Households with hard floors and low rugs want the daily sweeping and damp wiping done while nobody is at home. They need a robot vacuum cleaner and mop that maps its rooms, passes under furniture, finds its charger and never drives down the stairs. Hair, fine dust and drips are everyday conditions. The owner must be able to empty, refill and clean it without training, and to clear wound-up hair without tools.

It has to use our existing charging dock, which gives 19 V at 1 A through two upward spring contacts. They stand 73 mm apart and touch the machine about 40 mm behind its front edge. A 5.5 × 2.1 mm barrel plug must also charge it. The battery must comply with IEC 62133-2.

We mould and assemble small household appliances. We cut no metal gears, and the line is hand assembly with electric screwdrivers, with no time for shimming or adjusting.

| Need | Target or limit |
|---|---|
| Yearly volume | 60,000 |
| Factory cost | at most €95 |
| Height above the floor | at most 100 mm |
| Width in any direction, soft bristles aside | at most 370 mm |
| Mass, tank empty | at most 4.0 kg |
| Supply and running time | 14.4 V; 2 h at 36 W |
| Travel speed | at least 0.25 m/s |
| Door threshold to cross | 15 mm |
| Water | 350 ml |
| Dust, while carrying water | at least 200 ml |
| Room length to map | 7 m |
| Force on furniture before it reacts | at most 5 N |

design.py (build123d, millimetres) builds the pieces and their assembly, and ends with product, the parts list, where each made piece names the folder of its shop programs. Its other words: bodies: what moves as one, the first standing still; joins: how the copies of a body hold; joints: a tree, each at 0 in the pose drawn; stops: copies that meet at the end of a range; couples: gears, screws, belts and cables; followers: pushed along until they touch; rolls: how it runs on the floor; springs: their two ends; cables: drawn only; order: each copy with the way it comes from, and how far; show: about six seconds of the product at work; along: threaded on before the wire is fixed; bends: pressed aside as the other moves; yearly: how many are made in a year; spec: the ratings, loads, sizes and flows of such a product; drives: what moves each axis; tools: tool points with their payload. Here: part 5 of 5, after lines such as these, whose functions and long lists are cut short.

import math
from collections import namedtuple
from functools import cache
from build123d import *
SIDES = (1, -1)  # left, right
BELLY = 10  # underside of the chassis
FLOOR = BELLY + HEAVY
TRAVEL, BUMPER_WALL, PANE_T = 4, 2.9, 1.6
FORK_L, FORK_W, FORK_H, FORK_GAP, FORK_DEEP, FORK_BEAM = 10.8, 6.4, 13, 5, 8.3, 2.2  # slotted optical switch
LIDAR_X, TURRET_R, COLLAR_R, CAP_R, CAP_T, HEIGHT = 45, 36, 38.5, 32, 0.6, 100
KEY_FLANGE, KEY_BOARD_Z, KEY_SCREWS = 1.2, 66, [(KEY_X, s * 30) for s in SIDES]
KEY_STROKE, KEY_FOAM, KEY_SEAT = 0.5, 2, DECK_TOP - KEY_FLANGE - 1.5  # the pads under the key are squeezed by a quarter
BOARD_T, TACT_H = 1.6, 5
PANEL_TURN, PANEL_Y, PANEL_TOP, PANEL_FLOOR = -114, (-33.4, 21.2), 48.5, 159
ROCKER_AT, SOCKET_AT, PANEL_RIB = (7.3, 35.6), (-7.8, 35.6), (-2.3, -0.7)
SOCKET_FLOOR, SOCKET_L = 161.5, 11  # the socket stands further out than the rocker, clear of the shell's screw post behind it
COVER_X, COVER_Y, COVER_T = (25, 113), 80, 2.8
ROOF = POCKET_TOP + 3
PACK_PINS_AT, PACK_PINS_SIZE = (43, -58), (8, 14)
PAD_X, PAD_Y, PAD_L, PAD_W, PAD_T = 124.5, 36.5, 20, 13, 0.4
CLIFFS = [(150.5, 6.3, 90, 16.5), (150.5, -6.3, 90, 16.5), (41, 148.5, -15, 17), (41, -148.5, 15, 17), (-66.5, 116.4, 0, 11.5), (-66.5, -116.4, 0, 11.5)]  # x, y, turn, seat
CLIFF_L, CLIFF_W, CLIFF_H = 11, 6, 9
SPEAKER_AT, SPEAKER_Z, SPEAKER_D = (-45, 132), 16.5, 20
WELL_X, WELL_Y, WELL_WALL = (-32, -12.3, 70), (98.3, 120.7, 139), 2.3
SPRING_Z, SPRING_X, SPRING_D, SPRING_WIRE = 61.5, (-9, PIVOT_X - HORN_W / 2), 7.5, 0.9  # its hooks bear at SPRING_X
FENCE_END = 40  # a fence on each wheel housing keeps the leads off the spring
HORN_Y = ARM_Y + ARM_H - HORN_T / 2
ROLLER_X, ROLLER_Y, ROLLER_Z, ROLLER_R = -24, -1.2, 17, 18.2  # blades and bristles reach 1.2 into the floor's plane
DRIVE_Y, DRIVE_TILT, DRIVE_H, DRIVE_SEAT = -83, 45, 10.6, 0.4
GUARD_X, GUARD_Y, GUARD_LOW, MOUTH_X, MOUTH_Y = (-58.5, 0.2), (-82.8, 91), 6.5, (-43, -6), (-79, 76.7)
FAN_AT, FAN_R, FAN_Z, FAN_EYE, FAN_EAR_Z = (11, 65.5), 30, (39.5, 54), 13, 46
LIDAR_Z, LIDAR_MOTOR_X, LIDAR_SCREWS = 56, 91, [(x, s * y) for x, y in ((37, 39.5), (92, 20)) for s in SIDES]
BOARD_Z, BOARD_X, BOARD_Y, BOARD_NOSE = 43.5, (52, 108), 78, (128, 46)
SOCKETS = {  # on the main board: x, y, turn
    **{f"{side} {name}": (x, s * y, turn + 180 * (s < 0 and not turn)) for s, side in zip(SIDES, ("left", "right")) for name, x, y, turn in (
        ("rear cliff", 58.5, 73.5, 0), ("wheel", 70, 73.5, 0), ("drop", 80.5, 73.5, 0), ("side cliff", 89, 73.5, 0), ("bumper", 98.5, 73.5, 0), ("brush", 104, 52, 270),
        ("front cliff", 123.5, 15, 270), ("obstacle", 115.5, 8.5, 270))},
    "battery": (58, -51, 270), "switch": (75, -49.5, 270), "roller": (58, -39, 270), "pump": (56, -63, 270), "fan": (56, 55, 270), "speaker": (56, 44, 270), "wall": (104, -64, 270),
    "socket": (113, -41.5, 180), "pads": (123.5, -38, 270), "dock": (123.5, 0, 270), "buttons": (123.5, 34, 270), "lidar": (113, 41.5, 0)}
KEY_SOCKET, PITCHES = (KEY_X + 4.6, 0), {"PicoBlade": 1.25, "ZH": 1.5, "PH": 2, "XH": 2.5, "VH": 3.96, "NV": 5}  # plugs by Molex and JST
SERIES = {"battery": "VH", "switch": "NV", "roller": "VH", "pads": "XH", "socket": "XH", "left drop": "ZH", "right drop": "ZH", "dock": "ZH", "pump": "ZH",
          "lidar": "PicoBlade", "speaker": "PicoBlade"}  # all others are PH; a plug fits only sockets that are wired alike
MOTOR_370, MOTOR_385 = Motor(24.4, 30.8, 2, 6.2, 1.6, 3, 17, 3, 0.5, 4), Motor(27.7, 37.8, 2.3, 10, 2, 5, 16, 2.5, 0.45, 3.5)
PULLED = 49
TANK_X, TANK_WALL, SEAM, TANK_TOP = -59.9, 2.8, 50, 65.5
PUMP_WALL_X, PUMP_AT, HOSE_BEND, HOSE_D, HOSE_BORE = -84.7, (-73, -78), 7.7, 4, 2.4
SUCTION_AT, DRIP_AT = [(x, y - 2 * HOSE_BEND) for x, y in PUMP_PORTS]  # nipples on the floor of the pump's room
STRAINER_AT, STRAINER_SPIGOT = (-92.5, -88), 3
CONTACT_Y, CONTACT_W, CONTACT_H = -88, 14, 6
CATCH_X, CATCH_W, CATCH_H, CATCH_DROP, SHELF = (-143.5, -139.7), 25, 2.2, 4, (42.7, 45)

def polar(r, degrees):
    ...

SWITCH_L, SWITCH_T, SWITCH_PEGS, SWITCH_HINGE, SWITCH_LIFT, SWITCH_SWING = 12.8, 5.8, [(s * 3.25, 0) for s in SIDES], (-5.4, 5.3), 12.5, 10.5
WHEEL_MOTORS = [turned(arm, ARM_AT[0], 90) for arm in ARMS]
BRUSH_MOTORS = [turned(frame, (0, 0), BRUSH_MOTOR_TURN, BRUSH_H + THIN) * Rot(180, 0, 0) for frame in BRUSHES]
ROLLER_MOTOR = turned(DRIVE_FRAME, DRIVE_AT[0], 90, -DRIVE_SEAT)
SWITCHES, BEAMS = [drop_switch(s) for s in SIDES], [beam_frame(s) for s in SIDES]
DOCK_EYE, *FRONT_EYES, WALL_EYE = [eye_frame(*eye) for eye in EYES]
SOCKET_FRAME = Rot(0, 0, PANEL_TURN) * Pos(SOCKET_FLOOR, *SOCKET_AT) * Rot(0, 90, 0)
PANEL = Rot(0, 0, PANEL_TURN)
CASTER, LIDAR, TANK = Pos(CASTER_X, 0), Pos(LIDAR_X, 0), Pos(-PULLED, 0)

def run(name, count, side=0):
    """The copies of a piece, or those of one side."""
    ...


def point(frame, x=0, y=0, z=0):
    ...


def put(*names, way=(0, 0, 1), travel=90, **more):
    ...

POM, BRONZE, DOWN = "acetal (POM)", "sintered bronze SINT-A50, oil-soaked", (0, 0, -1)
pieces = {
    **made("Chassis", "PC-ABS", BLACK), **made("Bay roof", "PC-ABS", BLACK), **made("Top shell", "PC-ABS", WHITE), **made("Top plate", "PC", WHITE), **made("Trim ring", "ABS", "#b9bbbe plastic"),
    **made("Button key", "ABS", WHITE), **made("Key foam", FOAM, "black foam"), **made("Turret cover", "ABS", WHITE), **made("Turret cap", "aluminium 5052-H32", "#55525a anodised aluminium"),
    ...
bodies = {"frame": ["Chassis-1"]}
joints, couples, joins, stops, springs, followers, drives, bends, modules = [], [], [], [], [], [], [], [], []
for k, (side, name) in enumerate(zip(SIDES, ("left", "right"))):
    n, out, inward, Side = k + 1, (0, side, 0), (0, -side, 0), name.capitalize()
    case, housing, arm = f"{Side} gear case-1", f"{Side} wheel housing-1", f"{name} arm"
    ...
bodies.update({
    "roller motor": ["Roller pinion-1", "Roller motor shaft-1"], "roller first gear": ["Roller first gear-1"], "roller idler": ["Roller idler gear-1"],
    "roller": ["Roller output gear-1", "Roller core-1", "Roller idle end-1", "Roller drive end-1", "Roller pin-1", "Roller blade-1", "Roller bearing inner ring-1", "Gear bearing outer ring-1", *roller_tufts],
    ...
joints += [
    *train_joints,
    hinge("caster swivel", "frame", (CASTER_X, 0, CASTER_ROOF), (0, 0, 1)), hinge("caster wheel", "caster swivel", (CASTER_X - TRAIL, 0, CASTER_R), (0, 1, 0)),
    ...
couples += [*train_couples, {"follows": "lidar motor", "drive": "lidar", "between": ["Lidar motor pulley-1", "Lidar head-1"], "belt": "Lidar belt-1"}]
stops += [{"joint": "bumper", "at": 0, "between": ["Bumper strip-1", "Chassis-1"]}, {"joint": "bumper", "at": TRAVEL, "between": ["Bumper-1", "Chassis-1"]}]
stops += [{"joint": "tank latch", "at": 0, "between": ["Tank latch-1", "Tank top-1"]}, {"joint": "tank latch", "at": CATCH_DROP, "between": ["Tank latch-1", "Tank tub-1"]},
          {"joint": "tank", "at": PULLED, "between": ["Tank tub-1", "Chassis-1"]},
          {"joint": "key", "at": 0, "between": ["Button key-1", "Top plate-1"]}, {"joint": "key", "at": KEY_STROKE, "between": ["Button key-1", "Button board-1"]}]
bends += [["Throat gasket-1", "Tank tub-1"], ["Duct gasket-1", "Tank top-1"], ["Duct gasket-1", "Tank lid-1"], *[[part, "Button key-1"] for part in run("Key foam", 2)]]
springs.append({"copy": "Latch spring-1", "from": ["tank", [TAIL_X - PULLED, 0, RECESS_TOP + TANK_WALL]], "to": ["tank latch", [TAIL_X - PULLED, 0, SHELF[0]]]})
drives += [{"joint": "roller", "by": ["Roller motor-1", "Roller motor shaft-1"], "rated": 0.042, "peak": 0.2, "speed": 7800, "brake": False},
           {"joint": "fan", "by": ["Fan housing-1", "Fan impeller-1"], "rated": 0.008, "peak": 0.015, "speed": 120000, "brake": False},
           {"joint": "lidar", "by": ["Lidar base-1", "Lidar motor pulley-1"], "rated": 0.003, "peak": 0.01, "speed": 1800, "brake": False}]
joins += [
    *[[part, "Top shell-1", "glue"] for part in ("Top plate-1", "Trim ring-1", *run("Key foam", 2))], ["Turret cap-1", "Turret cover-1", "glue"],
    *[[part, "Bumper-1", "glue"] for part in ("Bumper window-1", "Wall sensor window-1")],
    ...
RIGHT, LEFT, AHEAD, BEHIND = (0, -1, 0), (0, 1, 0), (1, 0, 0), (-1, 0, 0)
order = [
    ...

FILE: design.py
    put("@bumper", way=AHEAD, travel=180), put("Bumper strip-1", way=DOWN, travel=30), put(run("Strip screw", 6), way=DOWN, travel=30),
    put("Battery-1", way=DOWN, travel=40), put("Battery cover-1", turn={"at": [COVER_X[0], 0, BELLY], "axis": [0, 1, 0], "angle": 20}, path=[[0, 0, -30]]),
    put(run("Battery cover screw", 2), way=DOWN, travel=25),
    put("@roller", turn={"at": [ROLLER_X, DRIVE_Y - 0.7, ROLLER_Z], "axis": [-1, 0, 0], "angle": 10}, path=[[0, 6.8, -1], [0, 0, -45]]),
    put("@guard", turn={"at": [GUARD_X[1], 0, BELLY], "axis": [0, -1, 0], "angle": 20}, path=[[-0.7, 0, -0.3], [0, 0, -30]]),
    put("@left brush", way=DOWN, travel=20), put("@right brush", way=DOWN, travel=20), put("@tank", way=BEHIND, travel=80),
]


def sensor_top(k):
    return *CLIFFS[k][:2], CLIFFS[k][3] + CLIFF_H


def motor_terminals(frame, size):
    return [point(frame, s * 8.25, 0, -size.length - size.tabs) for s in SIDES]


def switch_terminals(k):
    return [point(SWITCHES[k], x, -5, SWITCH_T / 2) for x in (0, -5.08)]


def fenced(z, board_y):
    """Way of a lead from the right rear: round the roller's drive, between the right wheel's vault and its fence, and in to the board."""
    y = -(WELL_Y[1] + WELL_WALL + HORN_Y - 5.7) / 2
    return [*((x, y, z) for x in (SPRING_X[0] - 16, SPRING_X[0] - 8, FENCE_END - 9, FENCE_END - 2)), (FENCE_END + 6, y + 9, z + 1), (FENCE_END + 7, board_y, z + 3)]


def wire(d, colour, bodies, points, ways):
    return {"d": d, "finish": f"{colour} plastic", "through": [[on, [round(v, 2) for v in at], [round(v, 3) for v in way]] for on, at, way in zip(bodies, points, ways)]}


def lead(socket, d, colours, start, heading, way, body="frame", pin=0):
    """A bundle of wires from a part (one outlet, or a terminal each) along its way, and down onto the pins of its keyed socket on the main board"""
    (x, y, turn), colours, pitch = SOCKETS[socket], colours.split(), PITCHES[SERIES.get(socket, "PH")]
    count, terminals = len(colours), [Vector(at) for at in start] if isinstance(start[0], (list, tuple)) else []
    side = Vector(polar(1, turn))
    middle = [(terminals[0] + terminals[1]) / 2 if terminals else Vector(start), *map(Vector, way), Vector(x, y, BOARD_Z + BOARD_T + 4) + side * pin * pitch]
    steps = [(b - a).normalized() for a, b in zip(middle, middle[1:])]
    ways = [v.normalized() for v in (Vector(heading), *(a + b for a, b in zip(steps, steps[1:])), Vector(DOWN))]
    rings = [[middle[-1] + side * (k - (count - 1) / 2) * pitch for k in range(count)]]
    for at, along in zip(middle[-2::-1], ways[-2::-1]):
        side = (side - along * side.dot(along)).normalized()
        spread = [polar(d / 2 / math.sin(math.pi / count) if count > 1 else 0, 360 * k / count) for k in range(count)]
        rings.insert(0, [at - side * u - along.cross(side) * v for u, v in spread])
    if terminals:
        rings[0] = min(terminals, terminals[::-1], key=lambda ends: sum((a - b).length for a, b in zip(ends, rings[1])))
    return [wire(d, colour, [body] + ["frame"] * (len(way) + 1), points, ways) for colour, points in zip(colours, zip(*rings))]


# Rails
#   VM 14.4 V, 4 A: battery (protection board and thermistor inside) on its sprung connector, 5 A fuse, power switch. The switch cuts every drive; there is no stop button.
#   DOCK 19 V, 1 A: charging pads or charging socket, into VM through a MAX1873 charger, which runs from the dock alone and wakes a pack that has cut off.
#   5 V, 2 A: AP63205, and 3.3 V, 2 A: AP63203, both from VM or DOCK through a diode each. Load switches cut the sensors, the lidar and the mapping computer in sleep.
# Drives, each on the lead of its name
#   left and right wheel: a DRV8870 each, on VM, limited to 0.85 A, which spares the gears of a blocked wheel; the Hall encoder shares the lead (3.3 V, timer input). No brakes: the bridge shorts the motor.
#   left and right brush: an AO3400A each, on VM, with a shunt and a resetting fuse, 1 A at stall. roller: DRV8874 on VM, limited to 4.3 A.
#   fan: VM, 1.5 A, to its own driver, with speed command and speed signal. lidar: 5 V, 0.4 A, with motor command, and serial data to the mapping computer.
#   pump: AO3400A on 5 V, 0.12 A, to the sprung pins in the bay; a short lead in the tank joins their contact plate to the pump.
# Sensors, on 3.3 V and inputs of the controller
#   six cliff sensors, two obstacle sensors and the wall sensor (analogue), the dock receiver, two optical bumper switches and two drop switches, which stop the wheels; buttons; speaker on a PAM8302.
cables = [
    *lead("battery", 1.7, "red white black", (*PACK_PINS_AT, ROOF), (0, 0, 1), [(44, -59, 62)]),
    *lead("switch", 1.7, "red red", [point(PANEL, PANEL_FLOOR - 17, ROCKER_AT[0], ROCKER_AT[1] - z) for z in (0, 7)], (0.5, 0.5, 0.7), [*fenced(54, -88), (62, -57, 63)]),
    *lead("roller", 1.4, "red black", motor_terminals(ROLLER_MOTOR, MOTOR_385), (0.9, 0.4, 0.2), [(27, -35, 47), (35, -34, 49), (50, -39, 60)]),
    *lead("fan", 1.1, "red black blue yellow", point(Pos(*FAN_AT), *polar(FAN_R, -35), FAN_EAR_Z), (0.4, -0.2, 0.9), [(47, 50, 61)]),
    *lead("left wheel", 1, "red black orange yellow brown", point(WHEEL_MOTORS[0], -6, -8.5, -MOTOR_370.length - 4), (0, 0, 1), [(73, 89, 59)], body="left arm"),
    *lead("left brush", 1.1, "green blue", motor_terminals(BRUSH_MOTORS[0], MOTOR_370), (0.7, -0.7, 0), [(98, 80, 67), (103, 63, 64)]),
    *lead("right wheel", 1, "red black orange yellow brown", point(WHEEL_MOTORS[1], 6, -8.5, -MOTOR_370.length - 4), (0, 0, 1),
          [(72, -92, 51), (74, -84, 70)], body="right arm"),
    *lead("right brush", 1.1, "green blue", motor_terminals(BRUSH_MOTORS[1], MOTOR_370), (0.8, 0.6, 0), [(100, -77, 67), (104, -62, 63)]),
    *lead("buttons", 0.8, "red black white grey blue green", (KEY_SOCKET[0] + 4, 0, KEY_BOARD_Z - 2.4), (1, 0, 0),
          [(139, -13, 65), (134, -33, 66), (118, -36, 62), (111, -16, 59), (112, 18, 61)]),
    *lead("lidar", 0.9, "red black white yellow", point(LIDAR, *polar(35, 55), LIDAR_Z + 5), (1, 0.2, -0.1), [(71, 30, 60)]),
    *lead("socket", 1.2, "red black", [point(SOCKET_FRAME, 7, s * 2.3, 0.4 - SOCKET_L) for s in SIDES], (0.7, -0.7, 0.1),
          [(-52, -137, 44), *fenced(57.2, -80), (68, -63, 66), (100, -45, 63)]),
    *lead("pump", 1, "red black", [(TANK_X + 9, CONTACT_Y + s * 3.5, SEAM) for s in SIDES], (1, 0, 0), [(-43, -94, 53), (-40, -113, 59), *fenced(59.7, -84)], pin=-0.5),
    *lead("pads", 1.3, "red", (PAD_X, PAD_Y + PAD_L / 2 - 2, FLOOR + PAD_T), (0, 0, 1), [(129, 30, 39), (129, 13, 53), (127, -8, 61)], pin=-0.5),
    *lead("pads", 1.3, "black", (PAD_X, 2 - PAD_Y - PAD_L / 2, FLOOR + PAD_T), (0, 0, 1), [(134, -55, 61)], pin=0.5),
    *lead("dock", 0.8, "red black yellow green", point(DOCK_EYE, z=CLIFF_H), (-1, 0, 0), [(133, 0, 60)]),
    *[part for at, name, s in zip(FRONT_EYES, ("left", "right"), SIDES) for part in lead(f"{name} obstacle", 0.8, "red black grey", point(at, z=CLIFF_H), (-0.7, -0.2 * s, 0.7), [(131, s * 25, 57), (120, s * 12, 59)])],
    *lead("wall", 0.8, "red black yellow", point(WALL_EYE, z=CLIFF_H), (0.1, 0.6, 0.8), [(94, -111, 45), (105, -92, 59)]),
    *lead("speaker", 0.8, "white black", (*SPEAKER_AT, SPEAKER_Z + 4), (0, 0, 1), [(-33, 130, 37), (-32, 111, 61), (-10, 90, 67), (22, 81, 63), (36, 70, 61)]),
    *lead("left bumper", 0.8, "red black brown", point(BEAMS[0], FORK_BEAM - FORK_L + 1, 0, FORK_H / 2), (0, 0, 1), [(118, 74, 59)]),
    *lead("left drop", 0.8, "brown black", switch_terminals(0), (0.3, -0.9, 0.3), [(68, 106, 65), (75, 88, 65)]),
    *lead("left front cliff", 0.8, "red black purple", sensor_top(0), (0, 0, 1), [(148, 14, 35), (141, 20, 45), (132, 19, 58)]),
    *lead("left side cliff", 0.8, "red black purple", sensor_top(2), (0, 0, 1), [(52, 146, 47), (66, 136, 57), (70, 116, 61), (69, 92, 63)]),
    *lead("left rear cliff", 0.8, "red black purple", sensor_top(4), (0, 0, 1), [(-48, 111, 33), (-31, 91, 31), (-9, 88, 29), (17, 93, 33), (40, 91, 57)]),
    *lead("right bumper", 0.8, "red black brown", point(BEAMS[1], FORK_BEAM - FORK_L + 1, 0, FORK_H / 2), (0, 0, 1), [(121, -77, 55)]),
    *lead("right drop", 0.8, "brown black", switch_terminals(1), (0, 1, 0.2), [(62, -106, 64), (71, -87, 65)]),
    *lead("right front cliff", 0.8, "red black purple", sensor_top(1), (0, 0, 1), [(148, -14, 35), (141, -20, 45), (132, -19, 58)]),
    *lead("right side cliff", 0.8, "red black purple", sensor_top(3), (0, 0, 1), [(52, -146, 47), (66, -136, 57), (70, -116, 61), (69, -92, 63)]),
    *lead("right rear cliff", 0.8, "red black purple", sensor_top(5), (0, 0, 1), [(-52, -115, 42), (-41, -121, 58), *fenced(61.9, -92)]),
    *[wire(0.8, colour, ["tank"] * 2, [point(TANK, TANK_X - 3.6, CONTACT_Y + y, SEAM - 4), point(TANK * Pos(*PUMP_AT), *polar(7.5, turn), 29)], [(-0.1, 0, -1), (-0.6, 0.6, -0.5)])
      for colour, y, turn in (("red", 3.5, -30), ("black", -1, -50))],
]


def working(seconds, **moves):
    return {"left side brush": -360 * seconds, "right side brush": 360 * seconds, "roller": 720 * seconds, "fan": 1440 * seconds, "lidar": 540 * seconds, **moves}


product = {
    "name": "Robot vacuum cleaner and mop with lidar",
    "yearly": 60000,
    "pieces": pieces, "bodies": bodies, "joins": joins, "joints": joints, "stops": stops, "couples": couples, "followers": followers, "springs": springs, "bends": bends,
    "drives": drives, "cables": cables, "order": order,
    "rolls": {"along": [1, 0, 0], "wheels": [["left wheel", "Tyre-1"], ["right wheel", "Tyre-2"], ["caster wheel", "Caster wheel-1"]]},
    "tools": [{"on": "Tank tub-1", "at": [-100 - PULLED, 0, 30], "payload_kg": 0.35}],
    "show": [
        {"move": {"tank latch": CATCH_DROP}, "seconds": 0.3}, {"move": {"tank": PULLED}, "seconds": 0.8}, {"move": {"tank latch": 0}, "seconds": 0.2},
        {"move": {"key": KEY_STROKE}, "seconds": 0.15}, {"move": {"key": 0}, "seconds": 0.15},
        {"move": working(2, roll=400), "seconds": 2, "steady": True},
        {"move": {"bumper": TRAVEL}, "seconds": 0.2}, {"move": {"bumper": 0, "caster swivel": 180}, "seconds": 0.5},
        {"move": working(4, roll=0), "seconds": 2, "steady": True},
    ],
    "spec": {"size": [None, None, HEIGHT], "grams": 4000, "volts": 14.4, "watts": 36, "run_hours": 2,
             "flows": [{"of": "water", "bar": 0.1, "in": point(TANK, *STRAINER_AT, BELLY + TANK_WALL + 3), "out": point(TANK, *DRIP_AT, BELLY + 1), "bore": 1}]},
}
